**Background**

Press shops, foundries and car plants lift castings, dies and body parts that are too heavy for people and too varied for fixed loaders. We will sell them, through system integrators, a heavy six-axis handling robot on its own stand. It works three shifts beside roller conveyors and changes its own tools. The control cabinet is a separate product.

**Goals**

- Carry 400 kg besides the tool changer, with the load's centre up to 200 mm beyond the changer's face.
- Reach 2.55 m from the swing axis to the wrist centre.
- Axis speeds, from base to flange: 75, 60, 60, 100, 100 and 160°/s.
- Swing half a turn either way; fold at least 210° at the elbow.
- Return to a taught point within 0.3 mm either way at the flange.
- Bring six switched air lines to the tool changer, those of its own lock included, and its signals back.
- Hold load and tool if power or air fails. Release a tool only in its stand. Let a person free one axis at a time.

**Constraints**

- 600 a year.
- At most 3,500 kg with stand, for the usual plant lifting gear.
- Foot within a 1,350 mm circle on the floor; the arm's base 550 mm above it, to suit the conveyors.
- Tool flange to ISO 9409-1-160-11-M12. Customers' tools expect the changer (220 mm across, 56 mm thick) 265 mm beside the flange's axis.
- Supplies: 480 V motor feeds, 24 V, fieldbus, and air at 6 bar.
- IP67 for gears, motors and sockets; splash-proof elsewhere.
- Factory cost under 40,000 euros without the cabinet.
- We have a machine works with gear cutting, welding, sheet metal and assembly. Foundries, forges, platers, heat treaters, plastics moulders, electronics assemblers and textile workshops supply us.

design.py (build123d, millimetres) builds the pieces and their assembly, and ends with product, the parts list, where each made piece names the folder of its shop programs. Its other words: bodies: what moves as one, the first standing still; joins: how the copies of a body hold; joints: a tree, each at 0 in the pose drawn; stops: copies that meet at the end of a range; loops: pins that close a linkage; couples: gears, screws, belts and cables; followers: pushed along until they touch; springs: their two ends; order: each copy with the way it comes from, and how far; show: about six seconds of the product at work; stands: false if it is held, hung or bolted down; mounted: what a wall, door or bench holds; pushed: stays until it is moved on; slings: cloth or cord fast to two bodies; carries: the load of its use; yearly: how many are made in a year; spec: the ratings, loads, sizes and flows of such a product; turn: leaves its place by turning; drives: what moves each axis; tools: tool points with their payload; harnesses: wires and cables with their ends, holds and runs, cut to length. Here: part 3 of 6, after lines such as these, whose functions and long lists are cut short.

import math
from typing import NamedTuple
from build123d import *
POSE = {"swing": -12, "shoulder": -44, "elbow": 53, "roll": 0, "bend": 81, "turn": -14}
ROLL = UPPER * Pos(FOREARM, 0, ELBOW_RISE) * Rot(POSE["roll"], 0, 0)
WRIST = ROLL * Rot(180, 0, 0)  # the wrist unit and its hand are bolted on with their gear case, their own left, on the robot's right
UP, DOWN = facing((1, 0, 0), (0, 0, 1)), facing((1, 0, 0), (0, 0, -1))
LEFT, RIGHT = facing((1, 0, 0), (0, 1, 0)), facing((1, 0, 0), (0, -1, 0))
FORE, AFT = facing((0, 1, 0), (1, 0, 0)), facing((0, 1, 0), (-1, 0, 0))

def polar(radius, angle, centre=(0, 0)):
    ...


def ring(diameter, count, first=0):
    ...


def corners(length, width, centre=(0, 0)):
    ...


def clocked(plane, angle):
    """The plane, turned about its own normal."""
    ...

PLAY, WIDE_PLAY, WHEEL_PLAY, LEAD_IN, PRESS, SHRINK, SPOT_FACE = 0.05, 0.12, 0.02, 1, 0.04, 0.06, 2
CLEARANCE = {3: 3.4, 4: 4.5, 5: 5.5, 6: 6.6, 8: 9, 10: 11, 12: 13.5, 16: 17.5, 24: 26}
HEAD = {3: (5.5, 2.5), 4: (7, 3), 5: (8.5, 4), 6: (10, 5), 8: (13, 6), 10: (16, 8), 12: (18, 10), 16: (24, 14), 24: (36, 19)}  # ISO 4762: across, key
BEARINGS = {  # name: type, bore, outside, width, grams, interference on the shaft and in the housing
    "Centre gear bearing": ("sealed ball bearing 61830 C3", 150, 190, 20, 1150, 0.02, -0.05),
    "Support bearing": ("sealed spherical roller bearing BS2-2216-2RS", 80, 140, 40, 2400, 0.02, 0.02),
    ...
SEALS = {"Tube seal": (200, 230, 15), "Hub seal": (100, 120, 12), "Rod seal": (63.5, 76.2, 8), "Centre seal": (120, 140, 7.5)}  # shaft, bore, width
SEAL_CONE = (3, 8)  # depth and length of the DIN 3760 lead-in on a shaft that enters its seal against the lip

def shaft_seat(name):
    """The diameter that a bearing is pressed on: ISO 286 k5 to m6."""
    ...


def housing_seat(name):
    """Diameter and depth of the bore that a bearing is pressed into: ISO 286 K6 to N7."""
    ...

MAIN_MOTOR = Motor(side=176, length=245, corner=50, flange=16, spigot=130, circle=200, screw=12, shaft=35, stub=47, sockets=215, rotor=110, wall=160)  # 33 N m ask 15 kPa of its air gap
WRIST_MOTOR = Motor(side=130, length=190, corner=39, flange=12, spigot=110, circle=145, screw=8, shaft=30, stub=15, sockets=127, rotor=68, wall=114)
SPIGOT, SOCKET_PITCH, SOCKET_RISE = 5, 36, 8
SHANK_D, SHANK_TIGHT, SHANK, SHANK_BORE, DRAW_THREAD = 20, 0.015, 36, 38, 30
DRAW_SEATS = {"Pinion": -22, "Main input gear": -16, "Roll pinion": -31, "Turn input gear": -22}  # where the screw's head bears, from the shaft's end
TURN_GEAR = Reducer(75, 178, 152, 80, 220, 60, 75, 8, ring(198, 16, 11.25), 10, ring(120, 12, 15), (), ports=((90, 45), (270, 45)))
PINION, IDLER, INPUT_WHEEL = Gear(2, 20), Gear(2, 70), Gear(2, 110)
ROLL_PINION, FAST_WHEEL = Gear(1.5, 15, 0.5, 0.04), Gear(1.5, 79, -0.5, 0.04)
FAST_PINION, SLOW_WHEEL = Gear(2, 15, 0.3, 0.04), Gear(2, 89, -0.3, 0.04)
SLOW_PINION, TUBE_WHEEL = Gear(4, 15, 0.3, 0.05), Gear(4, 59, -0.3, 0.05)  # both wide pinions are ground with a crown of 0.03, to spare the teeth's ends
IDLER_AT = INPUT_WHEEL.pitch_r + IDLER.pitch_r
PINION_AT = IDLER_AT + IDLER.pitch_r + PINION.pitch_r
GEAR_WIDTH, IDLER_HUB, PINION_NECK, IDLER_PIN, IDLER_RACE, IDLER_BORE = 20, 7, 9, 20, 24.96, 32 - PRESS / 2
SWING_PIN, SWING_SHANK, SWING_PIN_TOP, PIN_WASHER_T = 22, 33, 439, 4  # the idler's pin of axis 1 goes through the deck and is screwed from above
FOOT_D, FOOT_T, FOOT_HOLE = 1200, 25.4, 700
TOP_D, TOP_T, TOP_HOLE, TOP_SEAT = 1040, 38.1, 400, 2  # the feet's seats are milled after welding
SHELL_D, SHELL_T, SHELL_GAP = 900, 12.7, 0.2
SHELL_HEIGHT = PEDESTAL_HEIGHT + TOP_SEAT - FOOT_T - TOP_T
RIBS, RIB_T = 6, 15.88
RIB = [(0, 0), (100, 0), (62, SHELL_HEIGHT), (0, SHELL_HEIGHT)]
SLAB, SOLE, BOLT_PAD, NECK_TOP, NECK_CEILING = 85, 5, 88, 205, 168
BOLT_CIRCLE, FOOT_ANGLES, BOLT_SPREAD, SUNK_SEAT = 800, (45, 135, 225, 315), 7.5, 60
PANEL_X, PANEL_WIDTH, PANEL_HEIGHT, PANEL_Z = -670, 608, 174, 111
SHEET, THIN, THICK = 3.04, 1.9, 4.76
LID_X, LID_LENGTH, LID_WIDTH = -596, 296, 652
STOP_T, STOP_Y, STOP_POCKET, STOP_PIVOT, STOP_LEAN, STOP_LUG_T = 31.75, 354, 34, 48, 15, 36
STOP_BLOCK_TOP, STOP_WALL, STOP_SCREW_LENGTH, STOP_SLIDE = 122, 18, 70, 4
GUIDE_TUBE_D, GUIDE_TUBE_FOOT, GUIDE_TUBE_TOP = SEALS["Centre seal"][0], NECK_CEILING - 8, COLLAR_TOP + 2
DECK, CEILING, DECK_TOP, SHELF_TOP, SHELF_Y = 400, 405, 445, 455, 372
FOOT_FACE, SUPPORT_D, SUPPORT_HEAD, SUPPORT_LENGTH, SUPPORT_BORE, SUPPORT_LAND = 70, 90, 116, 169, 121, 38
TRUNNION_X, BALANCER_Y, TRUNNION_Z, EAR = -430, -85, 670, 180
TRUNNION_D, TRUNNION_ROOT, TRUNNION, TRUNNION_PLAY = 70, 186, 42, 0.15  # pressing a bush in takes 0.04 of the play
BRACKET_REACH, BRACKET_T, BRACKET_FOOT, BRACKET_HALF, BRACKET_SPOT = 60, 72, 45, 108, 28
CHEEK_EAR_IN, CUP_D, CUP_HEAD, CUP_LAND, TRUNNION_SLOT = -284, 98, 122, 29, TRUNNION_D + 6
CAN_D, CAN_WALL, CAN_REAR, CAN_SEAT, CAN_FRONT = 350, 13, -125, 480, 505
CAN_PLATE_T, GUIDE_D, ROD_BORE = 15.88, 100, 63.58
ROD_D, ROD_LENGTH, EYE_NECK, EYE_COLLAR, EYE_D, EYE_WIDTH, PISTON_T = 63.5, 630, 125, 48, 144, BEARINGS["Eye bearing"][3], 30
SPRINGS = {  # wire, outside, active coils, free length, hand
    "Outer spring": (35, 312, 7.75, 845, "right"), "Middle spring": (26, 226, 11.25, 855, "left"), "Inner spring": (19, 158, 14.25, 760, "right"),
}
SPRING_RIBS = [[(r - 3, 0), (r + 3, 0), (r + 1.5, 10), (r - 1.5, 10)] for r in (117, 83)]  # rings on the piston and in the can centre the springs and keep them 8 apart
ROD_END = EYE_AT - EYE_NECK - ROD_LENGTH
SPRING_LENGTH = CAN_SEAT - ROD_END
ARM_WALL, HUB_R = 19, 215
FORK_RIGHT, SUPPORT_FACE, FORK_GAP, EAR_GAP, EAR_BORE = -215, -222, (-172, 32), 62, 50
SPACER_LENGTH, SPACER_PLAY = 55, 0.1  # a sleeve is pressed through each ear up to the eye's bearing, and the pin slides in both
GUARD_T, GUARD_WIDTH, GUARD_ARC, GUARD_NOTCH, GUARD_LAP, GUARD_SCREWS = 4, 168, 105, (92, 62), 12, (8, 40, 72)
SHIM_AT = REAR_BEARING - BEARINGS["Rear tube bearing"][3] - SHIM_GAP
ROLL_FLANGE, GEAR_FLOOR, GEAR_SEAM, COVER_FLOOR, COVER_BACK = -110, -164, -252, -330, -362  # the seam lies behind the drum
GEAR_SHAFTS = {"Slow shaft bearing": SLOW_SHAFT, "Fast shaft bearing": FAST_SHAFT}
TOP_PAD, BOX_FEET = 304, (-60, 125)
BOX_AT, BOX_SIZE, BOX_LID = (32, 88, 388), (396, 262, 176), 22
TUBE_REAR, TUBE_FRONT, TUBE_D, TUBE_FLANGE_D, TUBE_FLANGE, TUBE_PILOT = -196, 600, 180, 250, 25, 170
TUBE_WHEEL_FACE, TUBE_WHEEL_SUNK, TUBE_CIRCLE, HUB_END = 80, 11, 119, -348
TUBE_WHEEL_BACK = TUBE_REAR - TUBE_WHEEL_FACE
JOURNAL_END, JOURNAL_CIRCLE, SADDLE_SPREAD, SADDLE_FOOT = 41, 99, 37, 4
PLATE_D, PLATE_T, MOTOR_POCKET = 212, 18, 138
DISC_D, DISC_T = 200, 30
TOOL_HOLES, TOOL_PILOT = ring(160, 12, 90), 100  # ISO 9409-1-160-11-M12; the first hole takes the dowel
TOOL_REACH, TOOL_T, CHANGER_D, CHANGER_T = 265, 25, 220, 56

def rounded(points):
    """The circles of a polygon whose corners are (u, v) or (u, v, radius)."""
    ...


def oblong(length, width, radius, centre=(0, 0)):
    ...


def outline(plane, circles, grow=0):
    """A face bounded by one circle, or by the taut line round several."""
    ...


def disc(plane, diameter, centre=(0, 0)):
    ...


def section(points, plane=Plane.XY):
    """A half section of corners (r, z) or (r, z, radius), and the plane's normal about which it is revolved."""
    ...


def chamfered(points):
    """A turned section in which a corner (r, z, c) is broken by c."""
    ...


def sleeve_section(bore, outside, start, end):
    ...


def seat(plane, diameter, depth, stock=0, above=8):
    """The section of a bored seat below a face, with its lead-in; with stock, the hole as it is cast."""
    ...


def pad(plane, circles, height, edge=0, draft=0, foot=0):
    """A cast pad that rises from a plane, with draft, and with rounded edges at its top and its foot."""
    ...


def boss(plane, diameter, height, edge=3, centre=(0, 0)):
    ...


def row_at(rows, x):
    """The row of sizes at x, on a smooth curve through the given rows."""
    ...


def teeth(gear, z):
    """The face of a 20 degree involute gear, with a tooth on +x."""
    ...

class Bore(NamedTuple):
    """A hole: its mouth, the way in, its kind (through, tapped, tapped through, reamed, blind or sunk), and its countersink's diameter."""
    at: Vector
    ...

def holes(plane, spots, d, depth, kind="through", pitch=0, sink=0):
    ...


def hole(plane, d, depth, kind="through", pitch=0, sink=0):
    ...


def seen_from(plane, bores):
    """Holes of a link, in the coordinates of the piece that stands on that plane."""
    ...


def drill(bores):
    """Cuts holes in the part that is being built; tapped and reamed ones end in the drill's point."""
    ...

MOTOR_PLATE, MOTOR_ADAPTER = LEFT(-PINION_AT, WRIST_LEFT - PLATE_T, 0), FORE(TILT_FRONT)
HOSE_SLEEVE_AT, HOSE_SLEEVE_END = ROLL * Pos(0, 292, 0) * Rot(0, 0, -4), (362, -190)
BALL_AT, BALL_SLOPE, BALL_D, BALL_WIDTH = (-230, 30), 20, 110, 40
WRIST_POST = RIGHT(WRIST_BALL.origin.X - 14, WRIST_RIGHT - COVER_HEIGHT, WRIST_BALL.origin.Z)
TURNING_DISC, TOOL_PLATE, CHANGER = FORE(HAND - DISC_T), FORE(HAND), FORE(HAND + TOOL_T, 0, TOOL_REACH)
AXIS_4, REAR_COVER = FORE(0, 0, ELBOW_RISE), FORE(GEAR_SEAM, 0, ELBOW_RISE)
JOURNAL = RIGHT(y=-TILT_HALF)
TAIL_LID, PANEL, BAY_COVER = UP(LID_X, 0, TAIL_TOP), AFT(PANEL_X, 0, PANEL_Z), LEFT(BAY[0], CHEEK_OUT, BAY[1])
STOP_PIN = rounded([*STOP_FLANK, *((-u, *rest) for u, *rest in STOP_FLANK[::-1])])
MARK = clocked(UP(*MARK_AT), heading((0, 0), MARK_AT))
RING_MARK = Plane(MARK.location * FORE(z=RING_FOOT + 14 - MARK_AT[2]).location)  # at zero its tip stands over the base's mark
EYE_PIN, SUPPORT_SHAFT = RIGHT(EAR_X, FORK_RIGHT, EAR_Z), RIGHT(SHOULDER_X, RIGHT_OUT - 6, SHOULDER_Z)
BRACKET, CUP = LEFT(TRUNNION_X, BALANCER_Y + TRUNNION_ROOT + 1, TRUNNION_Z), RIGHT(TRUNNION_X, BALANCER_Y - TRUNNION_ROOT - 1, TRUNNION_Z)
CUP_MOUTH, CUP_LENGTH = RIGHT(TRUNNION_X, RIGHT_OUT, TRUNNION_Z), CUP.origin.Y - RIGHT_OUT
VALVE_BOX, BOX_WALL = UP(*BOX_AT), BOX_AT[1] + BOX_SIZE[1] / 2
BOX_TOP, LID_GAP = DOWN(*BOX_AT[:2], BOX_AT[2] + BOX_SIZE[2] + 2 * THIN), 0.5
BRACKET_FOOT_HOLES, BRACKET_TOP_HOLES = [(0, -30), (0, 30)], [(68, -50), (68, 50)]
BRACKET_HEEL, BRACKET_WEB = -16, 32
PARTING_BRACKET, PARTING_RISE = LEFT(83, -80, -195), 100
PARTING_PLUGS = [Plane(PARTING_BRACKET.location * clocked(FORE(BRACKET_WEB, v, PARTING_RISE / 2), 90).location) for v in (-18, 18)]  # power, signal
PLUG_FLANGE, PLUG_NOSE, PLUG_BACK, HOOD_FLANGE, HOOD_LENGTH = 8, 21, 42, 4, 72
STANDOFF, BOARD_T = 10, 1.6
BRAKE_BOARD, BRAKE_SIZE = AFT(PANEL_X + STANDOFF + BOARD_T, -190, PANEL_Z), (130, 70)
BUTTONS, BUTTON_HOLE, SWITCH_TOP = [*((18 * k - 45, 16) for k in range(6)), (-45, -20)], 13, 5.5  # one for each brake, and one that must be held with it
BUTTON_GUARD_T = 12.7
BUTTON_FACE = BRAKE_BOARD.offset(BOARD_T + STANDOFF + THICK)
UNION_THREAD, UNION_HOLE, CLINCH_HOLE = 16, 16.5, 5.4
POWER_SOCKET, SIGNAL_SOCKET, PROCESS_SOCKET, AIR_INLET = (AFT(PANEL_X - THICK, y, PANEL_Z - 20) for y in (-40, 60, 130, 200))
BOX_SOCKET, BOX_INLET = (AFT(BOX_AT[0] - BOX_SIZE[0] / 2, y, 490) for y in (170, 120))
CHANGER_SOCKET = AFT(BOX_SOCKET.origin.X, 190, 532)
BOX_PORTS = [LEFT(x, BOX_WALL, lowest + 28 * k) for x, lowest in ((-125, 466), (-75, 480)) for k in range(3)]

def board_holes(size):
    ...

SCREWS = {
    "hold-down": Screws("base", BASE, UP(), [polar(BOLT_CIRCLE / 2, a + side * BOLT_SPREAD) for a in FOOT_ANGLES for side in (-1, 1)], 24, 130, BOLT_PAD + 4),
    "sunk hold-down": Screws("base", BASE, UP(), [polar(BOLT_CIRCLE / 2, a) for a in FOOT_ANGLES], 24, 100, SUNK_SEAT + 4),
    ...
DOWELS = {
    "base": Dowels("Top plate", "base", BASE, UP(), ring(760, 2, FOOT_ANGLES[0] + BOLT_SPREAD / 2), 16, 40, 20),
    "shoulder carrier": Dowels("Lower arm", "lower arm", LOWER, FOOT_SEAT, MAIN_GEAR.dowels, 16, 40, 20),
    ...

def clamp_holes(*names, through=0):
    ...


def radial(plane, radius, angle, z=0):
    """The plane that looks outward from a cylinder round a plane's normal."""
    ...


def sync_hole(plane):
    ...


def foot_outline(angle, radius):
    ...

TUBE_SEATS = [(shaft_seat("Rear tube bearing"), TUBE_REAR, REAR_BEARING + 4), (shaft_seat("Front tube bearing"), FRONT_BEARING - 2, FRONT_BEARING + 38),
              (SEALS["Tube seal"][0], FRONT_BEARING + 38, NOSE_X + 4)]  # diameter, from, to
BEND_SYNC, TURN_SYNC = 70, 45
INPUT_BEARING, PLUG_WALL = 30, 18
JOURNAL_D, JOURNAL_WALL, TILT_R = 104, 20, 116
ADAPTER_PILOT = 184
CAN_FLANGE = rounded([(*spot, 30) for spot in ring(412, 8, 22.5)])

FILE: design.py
def balancer_can_casting(stock=0):
    r = CAN_D / 2
    pin, tip, edge = (TRUNNION_D - TRUNNION_PLAY) / 2 + stock, TRUNNION_ROOT + TRUNNION + stock, () if stock else (LEAD_IN,)
    with BuildPart() as part:
        revolve(*section([(0, CAN_REAR + 10), (r + 12, CAN_REAR + 10), (r + 12, CAN_REAR + 40), (r, CAN_REAR + 60, 20), (r, CAN_FRONT - 5, 34), (85, CAN_FRONT - 5), (85, CAN_FRONT + stock), (0, CAN_FRONT + stock)]))
        add(pad(UP(z=CAN_REAR - stock), CAN_FLANGE, 36 + stock, edge=8))
        for plane in (FORE(), AFT()):
            extrude(disc(plane.offset(150), 104), TRUNNION_ROOT - 150 + stock)
            revolve(*section(chamfered([(0, 170), (pin, 170), (pin, tip, *edge), (0, tip)]), plane))
        revolve(*section([(0, CAN_REAR - 10), (r - CAN_WALL, CAN_REAR - 10), (r - CAN_WALL, CAN_SEAT, 4), (0, CAN_SEAT)]), mode=Mode.SUBTRACT)
        for rib in SPRING_RIBS:
            revolve(*section([(radius, CAN_SEAT - z) for radius, z in rib]))
        revolve(*seat(UP(z=CAN_FRONT), GUIDE_D, 40, stock), mode=Mode.SUBTRACT)
        add(boss(LEFT(0, r - 8, 190), 34, 28))  # lifting boss
    return part.part


CAN_HOLES = [*seen_from(FORE(), [*SCREWS["can plate"].tapped(), *SCREWS["rod guide"].tapped(through=CAN_FRONT - CAN_SEAT)]), *hole(LEFT(0, CAN_D / 2 + 20, 190), 12, 18, "tapped")]


def make_balancer_can():
    with BuildPart() as part:
        add(balancer_can_casting())
        drill(CAN_HOLES)
    return part.part


BUSH_D = 80


def trunnion_bracket_casting(stock=0):
    """The left ear: its flanks run from the post's top and bottom to a round nose."""
    foot = BRACKET_REACH + stock
    with BuildPart() as part:
        add(pad(UP(z=-stock), [(-26, 0, 62), *((x, side * (BRACKET_HALF - 40), 40) for x, side in ((32, -1), (90, -1), (90, 1), (32, 1)))], BRACKET_T + stock, edge=14))
        split(bisect_by=AFT(foot), keep=Keep.TOP)
        revolve(*seat(DOWN(), BUSH_D, TRUNNION, stock), mode=Mode.SUBTRACT)
        for mouth in BRACKET_SEATS:
            extrude(outline(mouth.offset(SPOT_FACE), [(0, 0, BRACKET_SPOT / 2 + 1), (math.copysign(30, mouth.origin.Y), 0, BRACKET_SPOT / 2 + 1)]), 100, mode=Mode.SUBTRACT)
    return part.part


BRACKET_HOLES = [*seen_from(BRACKET, SCREWS["bracket"].clear()), *hole(UP(z=BRACKET_T), 8, BRACKET_T - TRUNNION, "tapped through")]
BRACKET_SEATS = [AFT(*b.at) for b in BRACKET_HOLES[:2]]


def make_trunnion_bracket():
    with BuildPart() as part:
        add(trunnion_bracket_casting())
        extrude([disc(mouth, BRACKET_SPOT) for mouth in BRACKET_SEATS], SPOT_FACE, mode=Mode.SUBTRACT)
        drill(BRACKET_HOLES)
    return part.part


def piston_casting(stock=0):
    rim = CAN_D / 2 - CAN_WALL - 3
    with BuildPart() as part:
        revolve(*section([(0, -PISTON_T), (90, -PISTON_T), (rim - 1, -18, 4), (rim, 0), (47, 0, 3), (45, 34 + stock), (29, 34 + stock), (27, 3, 4), (0, 3)]))
        for rib in SPRING_RIBS:
            revolve(*section(rib))
    return part.part


PISTON_HUB = UP(z=34)
PISTON_HOLES = seen_from(FORE(ROD_END), SCREWS["piston"].clear(sunk=13))


def make_piston():
    with BuildPart() as part:
        add(piston_casting())
        revolve(*seat(PISTON_HUB, ROD_D + PLAY, 34), mode=Mode.SUBTRACT)
        drill(PISTON_HOLES)
    return part.part


EYE_THREAD, EYE_SHANK = 36, 56
ROD_HOLES = [*seen_from(FORE(ROD_END), SCREWS["piston"].tapped()), *hole(UP(z=ROD_LENGTH), EYE_THREAD, EYE_SHANK + 6, "tapped")]


def make_pull_rod():
    with BuildPart() as part:
        extrude(disc(UP(), ROD_D), ROD_LENGTH)
        drill(ROD_HOLES)
    return part.part


def rod_eye_casting(stock=0):
    outside, width = housing_seat("Eye bearing")
    shank, tip = EYE_THREAD / 2 + stock, EYE_NECK + EYE_SHANK + stock
    end = [(shank, EYE_NECK + stock), (shank, tip)] if stock else [(15.5, EYE_NECK), (15.5, EYE_NECK + 6), (shank, EYE_NECK + 6), (shank, tip, 2.5)]
    with BuildPart() as part:
        extrude(disc(LEFT(y=-EYE_WIDTH / 2 - stock), EYE_D), EYE_WIDTH + 2 * stock)
        revolve(*section(chamfered([(0, 60), (18, 60), (18, 78), (EYE_COLLAR / 2, 92), (EYE_COLLAR / 2, EYE_NECK + stock), *end, (0, tip)])))
        revolve(*seat(LEFT(y=EYE_WIDTH / 2), outside, 2 * width, stock), mode=Mode.SUBTRACT)
        for flat in (LEFT(0, EYE_WIDTH / 2, 102), RIGHT(0, -EYE_WIDTH / 2, 102)):
            extrude(outline(flat, oblong(40, 50, 1)), 10, mode=Mode.SUBTRACT)
    return part.part


def make_rod_eye():
    return rod_eye_casting()


def make_spring(name):
    wire, outside = SPRINGS[name][:2]
    return turned(sleeve_section(outside - 2 * wire, outside, 0, SPRING_LENGTH))


def can_cap_casting():
    return turned([(0, 20), (66, 20, 4), (72, 0), (102, 0), (101, 10, 2), (80, 10, 2), (72, 28, 8), (0, 28)])


CAN_CAP = AFT(CAN_REAR - CAN_PLATE_T)
CAN_CAP_HOLES = seen_from(CAN_CAP, SCREWS["can cap"].clear(sunk=SPOT_FACE))


def make_can_cap():
    with BuildPart() as part:
        add(can_cap_casting())
        drill(CAN_CAP_HOLES)
    return part.part


class Keyway(NamedTuple):
    """A DIN 6885 key on the +x side of a shaft."""
    shaft: float
    width: float
    height: float
    depth: float
    length: float
    at: float

    @property
    def floor(self):
        return self.shaft / 2 - self.depth

    @property
    def top(self):
        return self.floor + self.height + 0.3

    def plane(self):
        return FORE(self.floor, 0, self.at)

    def slot(self):
        return [(0, side * (self.length - self.width) / 2, self.width / 2) for side in (-1, 1)]


FAST_KEY, SLOW_KEY, INPUT_KEY = Keyway(22, 6, 6, 3.5, 18, -175.5), Keyway(48, 14, 9, 5.5, 36, -308), Keyway(22, 6, 6, 3.5, 22, 16)
SHANK_KEY = Keyway(SHANK_D, 6, 4, 2.5, 28, SHANK / 2)  # the low form, which leaves a wall round the screw


def turned(profile, bores=(), toothed=None, shaft_key=None, hub_key=None):
    """A revolved piece; toothed is (gear, from, to)."""
    with BuildPart() as part:
        revolve(*section(profile))
        if toothed:
            gear, start, end = toothed
            extrude(disc(UP(z=start), 2 * gear.tip_r + 2) - teeth(gear, start), end - start, mode=Mode.SUBTRACT)
        if shaft_key:
            extrude(outline(shaft_key.plane(), shaft_key.slot()), shaft_key.height, mode=Mode.SUBTRACT)
        if hub_key:
            extrude(outline(UP(z=hub_key.at), rounded(corners(hub_key.top, hub_key.width, (hub_key.top / 2, 0)))), hub_key.length, both=True, mode=Mode.SUBTRACT)
        if bores:
            drill(bores)
    return part.part


def stepped(start, *steps, bore=()):
    """The section of a shaft from its steps (diameter, up to z), and of its bore likewise; the outer corners of each step are broken."""
    def side(steps, outward):
        points, z = [], start
        for k, (d, end) in enumerate(steps):
            before, after = (steps[i][0] if 0 <= i < len(steps) else d - 9 * outward for i in (k - 1, k + 1))
            points += [(d / 2, at, 0.5) if (d - other) * outward > 1.5 else (d / 2, at) for at, other in ((z, before), (end, after))]
            z = end
        return points

    return chamfered(side(steps, 1) + (side(bore, -1)[::-1] if bore else [(0, steps[-1][1]), (0, start)]))


def coned(profile):
    """A stepped section whose first step begins with the cone that opens a seal's lip."""
    (_, start), (r, _), *rest = profile
    return [(r - SEAL_CONE[0], start), (r, start + SEAL_CONE[1]), *rest]


def input_gear(name, start, *steps):
    """The steps of an input gear and its keyed shank, bored for the screw. It seats on the shaft's end, or without a shoulder there on the bore's floor."""
    sunk = DRAW_SEATS[name] - start
    return dict(profile=stepped(start, *steps, (SHANK_D + SHANK_TIGHT, SHANK if steps[-1][1] == 0 else SHANK_BORE)), shaft_key=SHANK_KEY,
                bores=hole(DOWN(z=start), CLEARANCE[8], SHANK_BORE - start) + (hole(DOWN(z=start), HEAD[8][0] + 2, sunk, "sunk") if sunk else []))


FAST_JOURNAL, SLOW_JOURNAL, EYE_JOURNAL = (shaft_seat(f"{name} bearing") for name in ("Fast shaft", "Slow shaft", "Eye"))
SLOW_STUB, FAST_STUB = (BEARINGS[name][3] for name in GEAR_SHAFTS)
PINION_END, MIDDLE_STAGE, FIRST_STAGE = -PINION_NECK - GEAR_WIDTH - 2, (COVER_FLOOR + 2, TUBE_WHEEL_BACK - 2), (-187, -167)
EYE_SEAT_END = FORK_RIGHT - BALANCER_Y - EYE_WIDTH / 2
TURNED = {
    "Support shaft": dict(profile=stepped(-SUPPORT_LENGTH, (shaft_seat("Support bearing"), SUPPORT_SHAFT.origin.Y - SUPPORT_FACE), (SUPPORT_D + 2 * PRESS, -SUPPORT_LAND), (SUPPORT_HEAD + 2 * PRESS, 0), (124, 4), (104, 32)), bores=hole(UP(z=32), 16, 30, "tapped") + seen_from(SUPPORT_SHAFT, clamp_holes("axle"))),
    "Eye pin": dict(profile=stepped(EYE_SEAT_END - SPACER_LENGTH, (EYE_JOURNAL - 0.03, EYE_SEAT_END), (EYE_JOURNAL, -40), (EAR_BORE - PLAY, 0), (92, 8)),
                    bores=seen_from(EYE_PIN, SCREWS["eye pin"].clear()) + hole(UP(z=8), 16, 30, "tapped")),  # the thread takes a puller
    "Trunnion cup": dict(profile=stepped(0, (CUP_D + 2 * PRESS, CUP_LENGTH - CUP_LAND), (CUP_HEAD + 2 * PRESS, CUP_LENGTH)),
                         bores=hole(UP(z=CUP_LENGTH), 8, CUP_LENGTH - TRUNNION, "tapped through")),
    "Eye spacer": dict(profile=stepped(0, (EAR_BORE + PRESS, SPACER_LENGTH), bore=[(EYE_JOURNAL + 2 * PRESS, SPACER_LENGTH)])),
    "Rod guide": dict(profile=stepped(-125, (92, -24), (GUIDE_D - PLAY, 0), (156, 16), bore=[(ROD_BORE, 8), (SEALS["Rod seal"][1], 16)]), bores=seen_from(FORE(CAN_FRONT), SCREWS["rod guide"].clear())),
    "Pinion": dict(input_gear("Pinion", PINION_END, (2 * PINION.tip_r, -PINION_NECK), (28, 0)), toothed=(PINION, PINION_END, -PINION_NECK)),
    "Roll pinion": dict(input_gear("Roll pinion", PINION_END, (2 * ROLL_PINION.tip_r, -PINION_NECK)), toothed=(ROLL_PINION, PINION_END, -PINION_NECK)),
    "Idler": dict(profile=stepped(0.1, (50, IDLER_HUB), (2 * IDLER.tip_r, 27), bore=[(IDLER_BORE, 27)]), toothed=(IDLER, IDLER_HUB, 27)),
    "Idler pin": dict(profile=stepped(-17.5, (IDLER_PIN + PRESS, 0), (IDLER_RACE, 27.1), (40, 31))),
    "Swing idler pin": dict(profile=stepped(-SWING_SHANK, (SWING_PIN + PRESS, 0), (IDLER_RACE, 27.1), (40, 31)), bores=seen_from(DOWN(0, IDLER_AT, CEILING), SCREWS["swing pin"].tapped())),
    "Input wheel": dict(profile=stepped(2, (44, IDLER_HUB), (2 * INPUT_WHEEL.tip_r, 27), (35, INPUT_BEARING), bore=[(22, INPUT_BEARING)]), toothed=(INPUT_WHEEL, IDLER_HUB, 27), hub_key=INPUT_KEY),
    "Fast shaft": dict(profile=stepped(COVER_FLOOR - FAST_STUB, (FAST_JOURNAL, COVER_FLOOR), (25, MIDDLE_STAGE[0]), (2 * FAST_PINION.tip_r, MIDDLE_STAGE[1]), (26, FIRST_STAGE[0]),
                                       (FAST_KEY.shaft + PRESS, GEAR_FLOOR), (FAST_JOURNAL, GEAR_FLOOR + FAST_STUB)), toothed=(FAST_PINION, *MIDDLE_STAGE), shaft_key=FAST_KEY),
    "Fast wheel": dict(profile=stepped(FIRST_STAGE[0], (2 * FAST_WHEEL.tip_r, FIRST_STAGE[1]), (35, GEAR_FLOOR), bore=[(FAST_KEY.shaft, GEAR_FLOOR)]), toothed=(FAST_WHEEL, *FIRST_STAGE), hub_key=FAST_KEY),
    "Slow shaft": dict(profile=stepped(COVER_FLOOR - SLOW_STUB, (SLOW_JOURNAL, COVER_FLOOR), (SLOW_KEY.shaft + SHRINK, MIDDLE_STAGE[1] - 2), (52, MIDDLE_STAGE[1]), (2 * SLOW_PINION.tip_r, TUBE_REAR + 2),
                                       (48, GEAR_FLOOR), (SLOW_JOURNAL, GEAR_FLOOR + SLOW_STUB)), toothed=(SLOW_PINION, MIDDLE_STAGE[1], TUBE_REAR + 2), shaft_key=SLOW_KEY),
    "Slow wheel": dict(profile=stepped(MIDDLE_STAGE[0] + 1, (2 * SLOW_WHEEL.tip_r, MIDDLE_STAGE[1] - 2), bore=[(SLOW_KEY.shaft, MIDDLE_STAGE[1] - 2)]),
                       toothed=(SLOW_WHEEL, MIDDLE_STAGE[0] + 1, MIDDLE_STAGE[1] - 2), hub_key=SLOW_KEY),
    "Tube wheel": dict(profile=coned(stepped(HUB_END, (SEALS["Hub seal"][0], TUBE_WHEEL_BACK), (2 * TUBE_WHEEL.tip_r, TUBE_REAR), (164, SHIM_AT), bore=[(80, TUBE_REAR), (TUBE_SEATS[0][0] + WHEEL_PLAY, SHIM_AT)])),
                       toothed=(TUBE_WHEEL, TUBE_WHEEL_BACK, TUBE_REAR), bores=seen_from(AXIS_4, SCREWS["tube wheel"].clear(sunk=TUBE_WHEEL_SUNK) + DOWELS["tube wheel"].slip())),
    "Motor plate": dict(profile=stepped(0, (PLATE_D - WIDE_PLAY, PLATE_T), bore=[(WRIST_MOTOR.spigot, SPIGOT + 1), (52, PLATE_T)]),
                        bores=[*seen_from(MOTOR_PLATE, [*SCREWS["motor plate"].clear(), *SCREWS["bend motor"].tapped()]), *hole(UP(PINION_AT - IDLER_AT, 0, PLATE_T), IDLER_PIN, PLATE_T, "reamed")]),
    "Motor adapter": dict(profile=stepped(-3, (ADAPTER_PILOT - WIDE_PLAY, 0), (TURN_GEAR.flange, PLATE_T), (TURN_GEAR.carrier + PLAY, 21), bore=[(172, 0), (WRIST_MOTOR.spigot, SPIGOT + 1), (44, 21)]),
                          bores=seen_from(MOTOR_ADAPTER, [*SCREWS["turn case"].clear(PLATE_T), *SCREWS["turn motor"].tapped()]) + sync_hole(radial(UP(), TURN_GEAR.flange / 2, TURN_SYNC, PLATE_T / 2))),
    "Wrist journal": dict(profile=stepped(-JOURNAL_WALL, (JOURNAL_D + 0.08, 0), (shaft_seat("Journal bearing"), 36), (120, JOURNAL_END), bore=[(88, JOURNAL_END)]),
                          bores=seen_from(JOURNAL, SCREWS["hand clamp"].tapped()) + holes(UP(z=JOURNAL_END), ring(JOURNAL_CIRCLE, 3), 5, 10, "tapped")),  # three take a puller
    "Turning disc": dict(profile=stepped(0, (DISC_D, DISC_T), bore=[(TURN_GEAR.pilot, SPIGOT + 1), (40, 22), (TOOL_PILOT, DISC_T)]),
                         bores=[*seen_from(TURNING_DISC, SCREWS["turning disc"].clear(sunk=13)), *holes(UP(z=DISC_T), TOOL_HOLES[1:], 12, DISC_T, "tapped through"), *seen_from(TURNING_DISC, DOWELS["tool"].tight()),
                                *sync_hole(radial(UP(), DISC_D / 2, TURN_SYNC + 180, DISC_T / 2))]),
}


def make_turned(name):
    return turned(**TURNED[name])


def make_trunnion_cup():
    with BuildPart() as part:
        add(make_turned("Trunnion cup"))
        revolve(*seat(DOWN(), BUSH_D, TRUNNION), mode=Mode.SUBTRACT)
    return part.part


TOOL_OUTLINE = [(0, 0, DISC_D / 2), (0, TOOL_REACH, CHANGER_D / 2)]
TOOL_PLATE_HOLES = [*seen_from(TOOL_PLATE, [*SCREWS["tool plate"].clear(), *SCREWS["changer"].tapped(through=TOOL_T), *SCREWS["hose holder"].tapped(through=TOOL_T)]), *seen_from(TOOL_PLATE, DOWELS["tool"].slip())]
CHANGER_PILOT = 80


def make_tool_plate():
    with BuildPart() as part:
        extrude(outline(UP(), TOOL_OUTLINE), TOOL_T)
        revolve(*section(chamfered([(0, -SPIGOT), ((TOOL_PILOT - PLAY) / 2, -SPIGOT, LEAD_IN), ((TOOL_PILOT - PLAY) / 2, 0), (0, 0)])))
        revolve(*seat(UP(0, TOOL_REACH, TOOL_T), CHANGER_PILOT, SPIGOT + 1), mode=Mode.SUBTRACT)
        drill(TOOL_PLATE_HOLES)
    return part.part


# ---------------------------------------------------------------- plates and sheet
def cut_outs(bores):
    return [[(b.at.X, b.at.Y, b.d / 2)] for b in bores]


def on_panel(*groups):
    return seen_from(PANEL, [b for group in groups for b in group])

PLATES = {  # outline, thickness, what is cut out with it, what is drilled afterwards
    "Foot plate": ([(0, 0, FOOT_D / 2)], FOOT_T, [[(0, 0, FOOT_HOLE / 2)]], holes(UP(z=FOOT_T), ring(1100, 12, 15), CLEARANCE[24], FOOT_T)),
    "Top plate": ([(0, 0, TOP_D / 2)], TOP_T, [[(0, 0, TOP_HOLE / 2)]],
                  seen_from(UP(z=TOP_SEAT - TOP_T), SCREWS["hold-down"].tapped(TOP_T - TOP_SEAT) + SCREWS["sunk hold-down"].tapped(TOP_T - TOP_SEAT) + DOWELS["base"].tight())),
    "Pedestal rib": (rounded(RIB), RIB_T, [], []),
    "Stop pin": (STOP_PIN, STOP_T, [[(side * STOP_SLIDE, 0, CLEARANCE[12] / 2) for side in (-1, 1)]], []),
    "Tail lid": (oblong(LID_LENGTH, LID_WIDTH, 6), SHEET, cut_outs(seen_from(TAIL_LID, SCREWS["tail lid"].clear())), []),
    "Connector plate": (oblong(PANEL_WIDTH, PANEL_HEIGHT, 5), THICK,
                        [oblong(112, 35, 3, tuple(PANEL.to_local_coords(POWER_SOCKET.origin))), *cut_outs(on_panel(  # heavy-duty housing, size 24B
                            SCREWS["panel"].clear(), hole(SIGNAL_SOCKET, 25, THICK), hole(PROCESS_SOCKET, 25, THICK), hole(AIR_INLET, UNION_HOLE, THICK), holes(BRAKE_BOARD, BUTTONS, BUTTON_HOLE, THICK)))],
                        on_panel(*(SCREWS[name].tapped(THICK) for name in ("power socket", "signal socket", "process socket", "button guard")), holes(BUTTON_FACE, board_holes(BRAKE_SIZE), 3, THICK, "tapped through"))),
    "Button guard": (oblong(140, 80, 6), BUTTON_GUARD_T, [[(*BUTTONS[0], 10), (*BUTTONS[5], 10)], [(*BUTTONS[6], 10)]],  # the buttons lie 10 below its face
                     seen_from(BUTTON_FACE, SCREWS["button guard"].clear()) + holes(UP(z=BUTTON_GUARD_T), board_holes(BRAKE_SIZE), CLEARANCE[6], BUTTON_GUARD_T)),
    "Bay cover": (rounded([(-107, -55, 22), (107, -55, 12), (107, -22, 6), (44, -22, 20), (44, 30, 20), (130, 30, 20), (130, -22, 6), (192, -22, 6), (192, 6, 12), (218, 17, 12), (218, 39, 12),
                           (190, 50, 12), (180, 82, 6), (80, 82, 6), (80, 55, 6), (-107, 55, 22)]), SHEET, cut_outs(seen_from(BAY_COVER, SCREWS["bay cover"].clear())), []),
    "Calibration plate": (rounded([(-20, 12, 4), (-20, -22, 4), (-7, -42, 1), (7, -42, 1), (20, -22, 4), (20, 12, 4)]), THICK, cut_outs(seen_from(RING_MARK, SCREWS["ring mark"].clear())), []),
    "Guide flange": ([(0, 0, 90)], 6.35, [[(0, 0, GUIDE_TUBE_D / 2 + 0.1)], *cut_outs(seen_from(DOWN(0, 0, NECK_CEILING), SCREWS["guide tube"].clear()))], []),
    "Can plate": ([(u, v, r - 2) for u, v, r in CAN_FLANGE], CAN_PLATE_T, [[(0, 0, 55)]], seen_from(AFT(CAN_REAR), SCREWS["can plate"].clear() + SCREWS["can cap"].tapped(CAN_PLATE_T))),
}


def make_plate(name):
    shape, thickness, openings, bores = PLATES[name]
    with BuildPart() as part:
        extrude(outline(UP(), shape), thickness)
        for opening in openings:
            extrude(outline(UP(), opening), thickness, mode=Mode.SUBTRACT)
        if bores:
            drill(bores)
    return part.part


TOP_SEATS = [foot_outline(angle, 37) for angle in FOOT_ANGLES]


def make_top_plate():
    with BuildPart() as part:
        add(make_plate("Top plate"))
        extrude([outline(UP(z=TOP_T - TOP_SEAT), shape) for shape in TOP_SEATS], TOP_SEAT, mode=Mode.SUBTRACT)
    return part.part


def make_pedestal_shell():
    with BuildPart() as part:
        revolve(*section(sleeve_section(SHELL_D - 2 * SHELL_T, SHELL_D, 0, SHELL_HEIGHT), DOWN(z=SHELL_HEIGHT)), 360 - math.degrees(2 * SHELL_GAP / (SHELL_D - SHELL_T)))
    return part.part


GUIDE_TUBE_WALL, GUIDE_TUBE_LENGTH = 4.44, GUIDE_TUBE_TOP - GUIDE_TUBE_FOOT


def make_guide_tube():
    r, top = GUIDE_TUBE_D / 2, GUIDE_TUBE_LENGTH
    return turned([(r - GUIDE_TUBE_WALL, 0), (r, 0), (r, top - SEAL_CONE[1]), (r - SEAL_CONE[0], top), (r - GUIDE_TUBE_WALL, top)])


MARK_HEIGHT, MARK_FOOT, MARK_WIDTH, MARK_TIP, MARK_KNEE = 130, 42, 50, 14, 30


def make_calibration_mark():
    t = THICK
    with BuildPart() as part:
        extrude(outline(RIGHT(), rounded([(MARK_FOOT, 0), (MARK_FOOT, t), (t, t, t), (t, MARK_HEIGHT), (0, MARK_HEIGHT), (0, 0, 2 * t)])), MARK_WIDTH / 2, both=True)
        for side in (-1, 1):
            extrude(outline(FORE(), rounded([(side * MARK_WIDTH / 2, MARK_KNEE), (side * MARK_WIDTH / 2, MARK_HEIGHT), (side * MARK_TIP / 2, MARK_HEIGHT)])), t, mode=Mode.SUBTRACT)
        drill(seen_from(MARK, SCREWS["mark"].clear()))
    return part.part


Z_BRACKETS = {  # rise, width, toe, holes, and the middles of square windows in the web
    "Box bracket": (BOX_AT[2] - TOP_PAD, 140, 86, holes(UP(z=THICK), BRACKET_FOOT_HOLES, CLEARANCE[8], THICK) + holes(UP(z=BOX_AT[2] - TOP_PAD), BRACKET_TOP_HOLES, CLEARANCE[6], THICK), []),
    "Parting bracket": (PARTING_RISE, 76, 72, seen_from(PARTING_BRACKET, [*(b for name in ("bracket", "plug 1", "plug 2") for b in SCREWS[f"parting {name}"].clear(THICK)), *clamp_holes("bracket", through=THICK)]),
                        [tuple(PARTING_BRACKET.to_local_coords(plug.origin))[1:] for plug in PARTING_PLUGS]),
}


def plug_window(middle):
    return oblong(PLUG_NOSE + 1, PLUG_NOSE + 1, 2, middle)


def make_z_bracket(name):
    t, web, (rise, width, toe, bores, windows) = THICK, BRACKET_WEB, Z_BRACKETS[name]
    with BuildPart() as part:
        extrude(outline(RIGHT(), rounded([(BRACKET_HEEL, 0), (web + t, 0, 2 * t), (web + t, rise - t, t), (toe, rise - t), (toe, rise), (web, rise, 2 * t), (web, t, t), (BRACKET_HEEL, t)])), width / 2, both=True)
        for middle in windows:
            extrude(outline(FORE(web), plug_window(middle)), t, mode=Mode.SUBTRACT)
        drill(bores)
    return part.part


TRAY_RELIEF = 2 * THIN + 0.2
TRAY_LAPS = (THIN, TRAY_RELIEF)  # how far the short and the long sides run on above the relief


def tray(length, width, height, bores):
    """A sheet with four sides bent up. The long sides lap the ends of the short ones; the valves' exhaust leaves by the bend reliefs."""
    t = THIN
    with BuildPart() as part:
        for plane, span, across, lap in ((RIGHT(), length / 2, width / 2, TRAY_LAPS[0]), (FORE(), width / 2, length / 2, TRAY_LAPS[1])):
            channel = [(-span, height), (-span, 0, 2 * t), (span, 0, 2 * t), (span, height), (span - t, height), (span - t, t, t), (t - span, t, t), (t - span, height)]
            extrude(outline(plane, rounded(channel)), across - TRAY_RELIEF, both=True)
            walls = [rounded(corners(t, height - TRAY_RELIEF, (side * (span - t / 2), (height + TRAY_RELIEF) / 2))) for side in (-1, 1)]
            extrude([outline(plane, wall) for wall in walls], across - TRAY_RELIEF + lap, both=True)
        drill(bores)
    return part.part


CLINCHED = ("valves", "unlock valve", "box socket", "lid front", "lid rear")
BOX_HOLES = seen_from(VALVE_BOX, [
    *(b for name in ("box floor 1", "box floor 2", "conduit clamp 1", "conduit clamp 2") for b in SCREWS[name].clear()),
    *(b for name in CLINCHED for b in SCREWS[name].backing(THIN, CLINCH_HOLE)),
    *(b for plane in [*BOX_PORTS, BOX_INLET, CHANGER_SOCKET] for b in hole(plane, UNION_HOLE, THIN)), *hole(BOX_SOCKET, 25, THIN),
])
LID_SIZE = (*(size + 2 * (THIN + LID_GAP) for size in BOX_SIZE[:2]), BOX_LID)
LID_HOLES = seen_from(BOX_TOP, SCREWS["lid front"].clear() + SCREWS["lid rear"].clear())


def make_valve_box():
    return tray(*BOX_SIZE, BOX_HOLES)


def make_box_lid():
    return tray(*LID_SIZE, LID_HOLES)


def make_board(size, pegs=()):
    with BuildPart() as part:
        extrude(outline(UP(), rounded(corners(*size))), BOARD_T)
        drill([*holes(UP(z=BOARD_T), board_holes(size), 3.2, BOARD_T), *pegs])
    return part.part


def make_cable_guard():
    with BuildPart() as part:
        revolve(*section(sleeve_section(2 * HUB_R, 2 * (HUB_R + GUARD_T), GUARD_NOTCH[1], GUARD_WIDTH)), GUARD_ARC)
        revolve(*section(sleeve_section(2 * HUB_R, 2 * (HUB_R + GUARD_T), 0, GUARD_NOTCH[1])), GUARD_NOTCH[0])
        drill([Bore(Vector(*polar(HUB_R + GUARD_T, a), GUARD_LAP), -Vector(*polar(1, a)), CLEARANCE[6], GUARD_T + 1) for a in GUARD_SCREWS])
    return part.part


# ---------------------------------------------------------------- cloth sleeves
CLOTH, SLEEVE_HEM, STRAP_T, CUFF = 1, -196, 3, -750


class Panel(NamedTuple):
    """A panel of cloth on one side of the plane y = 0, in which its two seams lie. Each row is a section of it: x and z of the first seam and of the second,
    the share of the way between them at which it is widest, that width, and its fullness toward each seam (2 is an ellipse). Ribs run across it from seam to seam."""
    side: int
    rows: list
    slants: list  # row; how far the ribs there slant and bow, in rows
    creases: list  # a fold along a rib: the rib, its first and last point, its height
    pleats: list  # a fold across the ribs: the point, its first and last rib, its height
    gathers: list  # a fold over a seam: the rib, the seam (1 or -1), how far it stands out, and how far ahead
    hem: float = -math.inf


def over_wrist(side, sections, *folds):
    """A half of the wrist sleeve, from the bottom z, the width and the two fullnesses at each place of its top seam."""
    return Panel(side, [(x, top, x, bottom, top / (top - bottom), *rest) for (x, top), (bottom, *rest) in zip(SLEEVE_TOP, sections)], *folds, SLEEVE_GATHERS, SLEEVE_HEM)


ROW_RIBS, RIB_POINTS = 3, 18
SLEEVE_TOP = [(CUFF, 91), (-715, 97), (-600, 110), (-480, 136), (-385, 148), (-270, 156), (-170, 163), (-85, 188), (0, 197), (70, 187), (125, 154), (168, 102), (194, 44), (210, 0.2)]
SLEEVE_GATHERS = [(4, -1, 8, 0), (8, -1, 11, 0), (13, 1, 9, 0), (17, 1, 9, 0), (20, 1, 15, 0), (22, 1, 13, 0), (25, 1, 13, 0), (27, 1, 12, 3), (30, 1, 8, 9), (33, 1, 4, 14), (35, 1, 0, 11)]
SLEEVE_RIGHT = over_wrist(-1, [
    (-91, 91, 2, 2), (-100, 96, 2, 2), (-128, 104, 2, 1.9), (-180, 150, 2, 2), (-226, 233, 2.5, 2), (-290, 235, 5.6, 2.7), (-320, 234, 4.8, 2.5), (-340, 240, 5.4, 2.8),
    (-340, 246, 6, 3), (-330, 243, 5.5, 2.9), (-226, 241, 5, 3), (-194, 233, 4.4, 2.4), (-76, 204, 3.6, 3.2), (-0.2, 110, 2, 2)],
    [(0, 0, 0), (2, 0.8, 0), (4, 0.15, -0.1), (5, 0.3, -0.2), (6, 0, 0), (7.5, 0.8, -0.3), (9, 0.4, -0.6), (10.5, 0, 0), (12, 0, 0), (13, 0, 0)],
    [(3, 1, 12, 13), (5, 3, 16, 17), (7, 1, 11, 16), (9, 5, 17, 16), (14, 2, 15, 14), (16, 6, 18, 14), (19, 2, 17, 12), (21, 1, 12, 18), (23, 2, 14, 20), (26, 2, 20, 34),
     (29, 3, 20, 26), (31, 2, 14, 16)], [(12, 0, 9, 14), (15, 3, 13, 16), (10, 18, 26, 13), (13, 18, 25, 12)])
SLEEVE_LEFT = over_wrist(1, [
    (-91, 91, 2, 2), (-100, 96, 2, 2), (-128, 104, 2, 1.9), (-180, 146, 2, 2), (-208, 196, 2.6, 2), (-218, 210, 4.2, 3), (-240, 220, 3.4, 4.4), (-256, 222, 2.9, 5.6),
    (-256, 222, 2.8, 5.6), (-230, 210, 2.7, 4), (-208, 164, 2.5, 2.5), (-194, 74, 2, 2), (-76, 26, 2, 2), (-0.2, 1, 2, 2)],
    [(0, 0, 0), (2, -0.8, 0), (4, 0.2, 0), (5, 0.4, 0), (6, 0, 0), (7.5, -0.7, 0.2), (9, -0.2, 0.1), (11, 0, 0), (13, 0, 0)],
    [(3, 3, 15, 14), (5, 1, 13, 17), (7, 5, 17, 16), (10, 2, 14, 16), (13, 1, 14, 18), (15, 4, 17, 18), (17, 10, 18, 15), (19, 10, 19, 20), (21, 10, 18, 18), (23, 11, 20, 22),
     (25, 14, 20, 15), (30, 2, 16, 12), (33, 3, 16, 14)], [(7, 0, 9, 12), (13, 1, 11, 14)])
SLEEVE_TAIL_RIBS = [  # the slack that axis 5 needs hangs in a corner beside the hand: the wrist sleeve's row, the inner seam's y, and the y and depth of the lowest line
    (4, -20, -42, 14), (5, 24, -60, 62), (6, -50, -112, 88), (7, -94, -144, 104), (8, -108, -155, 150), (9, -108, -152, 204), (10, -108, -136, 40)]
HOSE_SLEEVE = [  # x and z of its middle line, the section's lean, and the cloth's reach above, below, left and right of it
    (BALL_AT[0] + 20, BALL_AT[1], 0, 56, 56, 56, 56), (-165, 56, 8, 70, 90, 66, 58), (-105, 88, 4, 72, 84, 82, 62), (-45, 118, -6, 70, 100, 98, 78), (15, 92, -30, 72, 94, 72, 58),
    (68, 30, -48, 80, 96, 66, 54), (108, -52, -50, 84, 112, 68, 58), (165, -130, -32, 98, 98, 72, 66), (248, -176, -8, 104, 68, 68, 64), (322, -189, 0, 86, 63, 63, 63),
    (*HOSE_SLEEVE_END, 0, 41, 41, 41, 41)]
HOSE_SLEEVE_SLANTS = [(0, 0, 0), (1, 0, 0.1), (3, -0.5, 0), (5, -0.7, -0.2), (8, 0.5, 0), (10, 0, 0)]
HOSE_SLEEVE_CREASES = {1: [(3, 0, 18, 12), (6, -2, 15, 20), (8, 5, 18, 15), (11, -2, 14, 20), (14, -2, 18, 22), (17, 6, 20, 17), (19, -2, 15, 22), (22, -3, 11, 18), (25, 3, 19, 20), (27, -1, 16, 14)],
                       -1: [(6, -2, 9, 12), (12, -2, 8, 10), (15, -2, 9, 14), (19, -2, 11, 18), (22, -3, 13, 18), (25, 1, 13, 16), (27, -1, 12, 12)]}
HOSE_SLEEVE_GATHERS = [(3, 1, 8, 0), (6, 1, 8, 0), (11, 1, 8, 0), (14, 1, 13, 0), (19, 1, 12, 0), (22, 1, 14, 0), (27, 1, 12, 0), (4, -1, 8, 0), (17, -1, 11, 0), (21, -1, 9, 0), (25, -1, 8, 0)]


def over_hoses(side):
    rows = [(*polar(above, lean + 90, (x, z)), *polar(below, lean - 90, (x, z)), above / (above + below), widths[side < 0], 2 + 0.6 * (0 < k < 4), 2)
            for k, (x, z, lean, above, below, *widths) in enumerate(HOSE_SLEEVE)]
    return Panel(side, rows, HOSE_SLEEVE_SLANTS, HOSE_SLEEVE_CREASES[side], [], HOSE_SLEEVE_GATHERS)


def numbered(rows):
    return [(k, *sizes) for k, sizes in enumerate(rows)]


def rib_point(panel, row, angle):
    """A point of the cloth's inner face, without its folds."""
    _, x0, z0, x1, z1, share, width, *fullness = row_at(numbered(panel.rows), row)
    out, along = math.sin(math.radians(angle)), math.cos(math.radians(angle))
    first, second, full = Vector(x0, 0, z0), Vector(x1, 0, z1), fullness[along < 0]
    middle, reach = first + (second - first) * share, (abs(out) ** full + abs(along) ** full) ** (-1 / full)
    return middle + ((first if along > 0 else second) - middle) * (reach * abs(along)) + Vector(0, panel.side * width * reach * out, 0)


def rib_end(panel, row):
    """The angle at which a rib meets the hem, or else the second seam."""
    low, high = 90, 180
    while rib_point(panel, row, high).Z < panel.hem - 0.001:
        middle = (low + high) / 2
        low, high = (low, middle) if rib_point(panel, row, middle).Z < panel.hem else (middle, high)
    return high


def swell(place, first, last):
    return math.sin(math.pi * (place - first) / (last - first)) if first < place < last else 0


def cloth_point(panel, rib, point):
    """A point of the inner face, with its folds."""
    _, slant, bow = row_at(panel.slants, rib / ROW_RIBS)
    across = swell(point, 0, RIB_POINTS)
    row = rib / ROW_RIBS + across**2 * (bow + 5 * slant * (0.5 - point / RIB_POINTS))
    angle = rib_end(panel, row) * point / RIB_POINTS
    spot, outward = rib_point(panel, row, angle), (rib_point(panel, row, 0) - rib_point(panel, row, 180)).normalized()
    rise = sum(height * swell(along, first, last) for folds, line, along in ((panel.creases, rib, point), (panel.pleats, point, rib)) for on, first, last, height in folds if on == line)
    for on, seam, out, ahead in panel.gathers:
        spot += (outward * seam * out + Vector(ahead, 0, 0)) * (on == rib) * max(seam * math.cos(math.radians(angle)), 0)
    return spot + Vector(0, panel.side * rise * math.tanh(3 * across), 0)


def cloth_ribs(panel):
    """For each rib, the cloth's inner and outer curve."""
    grid = [[cloth_point(panel, rib, point) for point in range(RIB_POINTS + 1)] for rib in range(ROW_RIBS * (len(panel.rows) - 1) + 1)]
    for k, inner in enumerate(grid):
        outer, open_end = [], k in (0, len(grid) - 1)
        for j, point in enumerate(inner):
            runs = [grid[i + 1][j] - grid[i][j] for i in (max(k - 1, 0), min(k, len(grid) - 2))]
            at_hem = point.Z < panel.hem + 0.01
            across = inner[min(j + 1, RIB_POINTS)] - inner[j - 1] if 0 < j < RIB_POINTS or at_hem else Vector(0, panel.side * (-1 if j else 1), 0)
            before, after = (run.cross(across).normalized() * panel.side for run in runs)
            normal, mitre = (before + after).normalized(), max((before + after).length / 2, 0.75)
            way = Vector(normal.X * (not open_end), normal.Y, normal.Z * (not at_hem))  # cut edges lie in their planes
            spot = point + way * CLOTH / mitre / max(way.dot(normal), 0.05)
            outer.append(Vector(spot.X, spot.Y, max(spot.Z, panel.hem)))
        yield [Edge.make_spline(points, parameters=list(range(RIB_POINTS + 1))) for points in (inner, outer)]


def make_panel(name):
    with BuildPart() as part:
        add(Solid.make_loft([Wire([inner, Edge.make_line(inner @ 1, outer @ 1), outer, Edge.make_line(outer @ 0, inner @ 0)]) for inner, outer in cloth_ribs(PANELS[name])], ruled=True))
        if name in EYELETS:
            drill(EYELETS[name])
    return part.part


def hem_point(panel, row):
    """Where a rib of the wrist sleeve meets its underside."""
    point = rib_point(panel, row, rib_end(panel, row))
    return round(point.X, 1), round(point.Y, 1) + CLOTH * panel.side


def tail_row(row, inner, lowest, depth):
    x, outer = hem_point(SLEEVE_RIGHT, row)
    return x, inner, x, outer + CLOTH, (inner - lowest) / (inner - outer), depth, 1.3, 1.5


PANELS = {
    "Wrist sleeve left": SLEEVE_LEFT, "Wrist sleeve right": SLEEVE_RIGHT,
    "Sleeve tail": Panel(1, [tail_row(*sizes) for sizes in SLEEVE_TAIL_RIBS], [(0, 0, 0), (2, 0.8, 0), (4, 0.4, 0), (5, 0, 0.3), (6, 0, 0)],
                         [(4, 2, 18, 20), (7, 4, 20, 24), (10, 6, 22, 26), (12, 8, 22, 22), (16, 4, 22, 16), (17, 2, 20, 20)], [], []),
    "Hose sleeve left": over_hoses(1), "Hose sleeve right": over_hoses(-1),
}
EYELETS = {"Wrist sleeve left": hole(Plane(ROLL.inverse() * WRIST * WRIST_POST.offset(45).location), 24, 40)}  # for the wrist holder's post
# The floor closes the sleeve's underside between its left hem and the hanging corner, and is sewn all round to the hand's strap; a gusset runs on behind it
HAND_SLANT, HAND_STRAP_R = math.radians(90 - POSE["bend"]), TURN_GEAR.body / 2 + STRAP_T
HAND_HOLE = [(side * 1.3 - (SLEEVE_HEM - CLOTH / 2) * math.tan(HAND_SLANT), 0, HAND_STRAP_R) for side in (-1, 1)]
LEFT_HEM = [hem_point(SLEEVE_LEFT, rib / ROW_RIBS) for rib in range(12, 33)]
TAIL_SEAM = [row_at(numbered(PANELS["Sleeve tail"].rows), rib / ROW_RIBS)[1:3] for rib in range(19)]
GUSSET_RIBS = 6
SLEEVE_FLOOR = [*LEFT_HEM[GUSSET_RIBS:], (SLEEVE_TOP[11][0], 0), *(hem_point(SLEEVE_RIGHT, row) for row in (32 / 3, 31 / 3, 10.05)), *TAIL_SEAM[GUSSET_RIBS:][::-1]]
GUSSET = [*LEFT_HEM[:GUSSET_RIBS + 1], *TAIL_SEAM[GUSSET_RIBS::-1], hem_point(SLEEVE_RIGHT, 3.95), (-446, 0)]
PLATES["Sleeve floor"] = (rounded(SLEEVE_FLOOR), CLOTH, [HAND_HOLE], [])
PLATES["Sleeve gusset"] = (rounded(GUSSET), CLOTH, [], [])
CORD_D, CORD_ROW = 5, 6


def make_sleeve_cord():
    """It gathers the sleeve round the wrist's body, from hem to hem."""
    rings = []
    for panel in (SLEEVE_RIGHT, SLEEVE_LEFT):
        _, outer = list(cloth_ribs(panel))[CORD_ROW * ROW_RIBS]
        stations = [(outer @ (k / 20), outer % (k / 20) * panel.side) for k in range(panel.side > 0, 20)][::panel.side]
        rings += [Wire.make_circle(CORD_D / 2, Plane(spot + Vector(0, -run.Z, run.Y) * CORD_D / 2, (1, 0, 0), (0, run.Y, run.Z))) for spot, run in stations]
    with BuildPart() as part:
        add(Solid.make_loft(rings, ruled=True))
    return part.part


# ---------------------------------------------------------------- bought units
def octagon(m, grow=0):
    a, b = m.side / 2 + grow, m.side / 2 - m.corner + grow * 0.4
    return rounded([(u, v, 3) for u, v in ((a, -b), (a, b), (b, a), (-b, a), (-a, b), (-a, -b), (-b, -a), (b, -a))])


def motor_layout(m):
    """Bore and air gap radius, and the z of the stator's start and end, the rear wall, the brake, the resolver and the lid."""
    return m.side / 2 - 10, m.rotor / 2, 26, m.wall - 6, m.wall, m.wall + 16, round(0.85 * m.length), m.length - 6


def motor_sockets(m):
    """The mouths of the power and the resolver socket."""
    rise, pitch = (SOCKET_RISE, SOCKET_PITCH) if m is MAIN_MOTOR else (2, 22)
    return [FORE(m.side / 2 + rise, side * pitch / 2, m.sockets) for side in (1, -1)]


def make_motor_housing(m):
    bore, _, start, _, wall, brake, _, lid = motor_layout(m)
    seat_r, box = m.shaft / 2 + 13, lid - 48
    with BuildPart() as part:
        extrude(outline(UP(), oblong(m.side, m.side, 0.1 * m.side + 2)), m.flange)
        extrude(outline(UP(z=m.flange), octagon(m, -3)), box - m.flange)
        extrude(outline(UP(z=box), octagon(m)), lid - box)
        revolve(*section(chamfered([(0, -SPIGOT), ((m.spigot - PLAY) / 2, -SPIGOT, LEAD_IN), ((m.spigot - PLAY) / 2, 0), (0, 0)])))
        ribs = [side * (m.side / 2 - m.corner - 5 - 6 * k) for side in (-1, 1) for k in range(3 if m is MAIN_MOTOR else 1)]
        extrude([outline(clocked(UP(z=m.flange), a), rounded(corners(6, 3, (m.side / 2 - 3, v)))) for a in (0, 90, 180, 270) for v in ribs], box - m.flange)
        for mouth, size in zip(motor_sockets(m), (26, 16) if m is MAIN_MOTOR else (22, 16)):
            extrude(disc(mouth, size), -12)
        revolve(*section([(0, -SPIGOT), (m.shaft / 2 + 1, -SPIGOT), (m.shaft / 2 + 1, 4), (seat_r, 4), (seat_r, start - 6), (bore, start - 6), (bore, wall), (seat_r, wall), (seat_r, brake), (bore, brake), (bore, lid), (0, lid)]), mode=Mode.SUBTRACT)
        revolve(*section(sleeve_section(m.spigot + 2, m.spigot + 10, 0, 2.4)), mode=Mode.SUBTRACT)
        drill(holes(UP(z=m.flange), ring(m.circle, 4, 45), CLEARANCE[m.screw], m.flange))
    return part.part


def make_motor_lid(m):
    lid = motor_layout(m)[-1]
    with BuildPart() as part:
        add(pad(UP(z=lid), octagon(m), 6, edge=2))
        for spot in ring(m.side - 10, 4, 45):
            add(boss(UP(z=m.length - 1), 8, 4, edge=1, centre=spot))
    return part.part


def make_motor_rotor(m):
    _, gap, start, end, wall, _, _, lid = motor_layout(m)
    r = m.shaft / 2
    return turned([(SHANK_D / 2, -m.stub), (r, -m.stub), (r, 18), (r + 4, 18), (r + 4, start + 10), (gap, start + 10), (gap, end - 10), (r + 4, end - 10), (r + 4, wall), (r, wall), (r, lid - 6), (0, lid - 6),
                   (0, SHANK_BORE - m.stub), (SHANK_D / 2, SHANK_BORE - m.stub)],
                  hole(DOWN(z=SHANK_BORE - m.stub), 8, DRAW_THREAD, "tapped"), hub_key=SHANK_KEY._replace(at=-m.stub, length=SHANK))


def make_motor_ring(m, which):
    bore, gap, start, end, _, brake, resolver, lid = motor_layout(m)
    return turned(sleeve_section(*{
        "stator": (2 * gap + 2, 2 * bore, start, end), "bearing": (m.shaft + PLAY, m.shaft + 26, 0, 13.95),
        "brake": (m.shaft + 1, 1.7 * bore, brake, resolver), "resolver": (m.shaft + 1, m.shaft + 30, resolver, lid - 6),
    }[which]))


def make_motor_o_ring(m):
    with BuildPart() as part:
        Torus(m.spigot / 2 + 3, 1.5)
    return part.part


def reducer_layout(g):
    """Radii of the carrier's flanges and waist, and the z of both main bearings and their width."""
    return g.carrier / 2, round(0.43 * g.carrier), round(0.17 * g.length), round(0.66 * g.length), round(0.16 * g.length)


DRAIN_D, DRAIN_THREAD = 10, 8


def oil_ports(g):
    """The spot faces of a reducer's own plugs."""
    return [radial(UP(), g.body / 2 - 1, angle, z) for angle, z in g.ports]
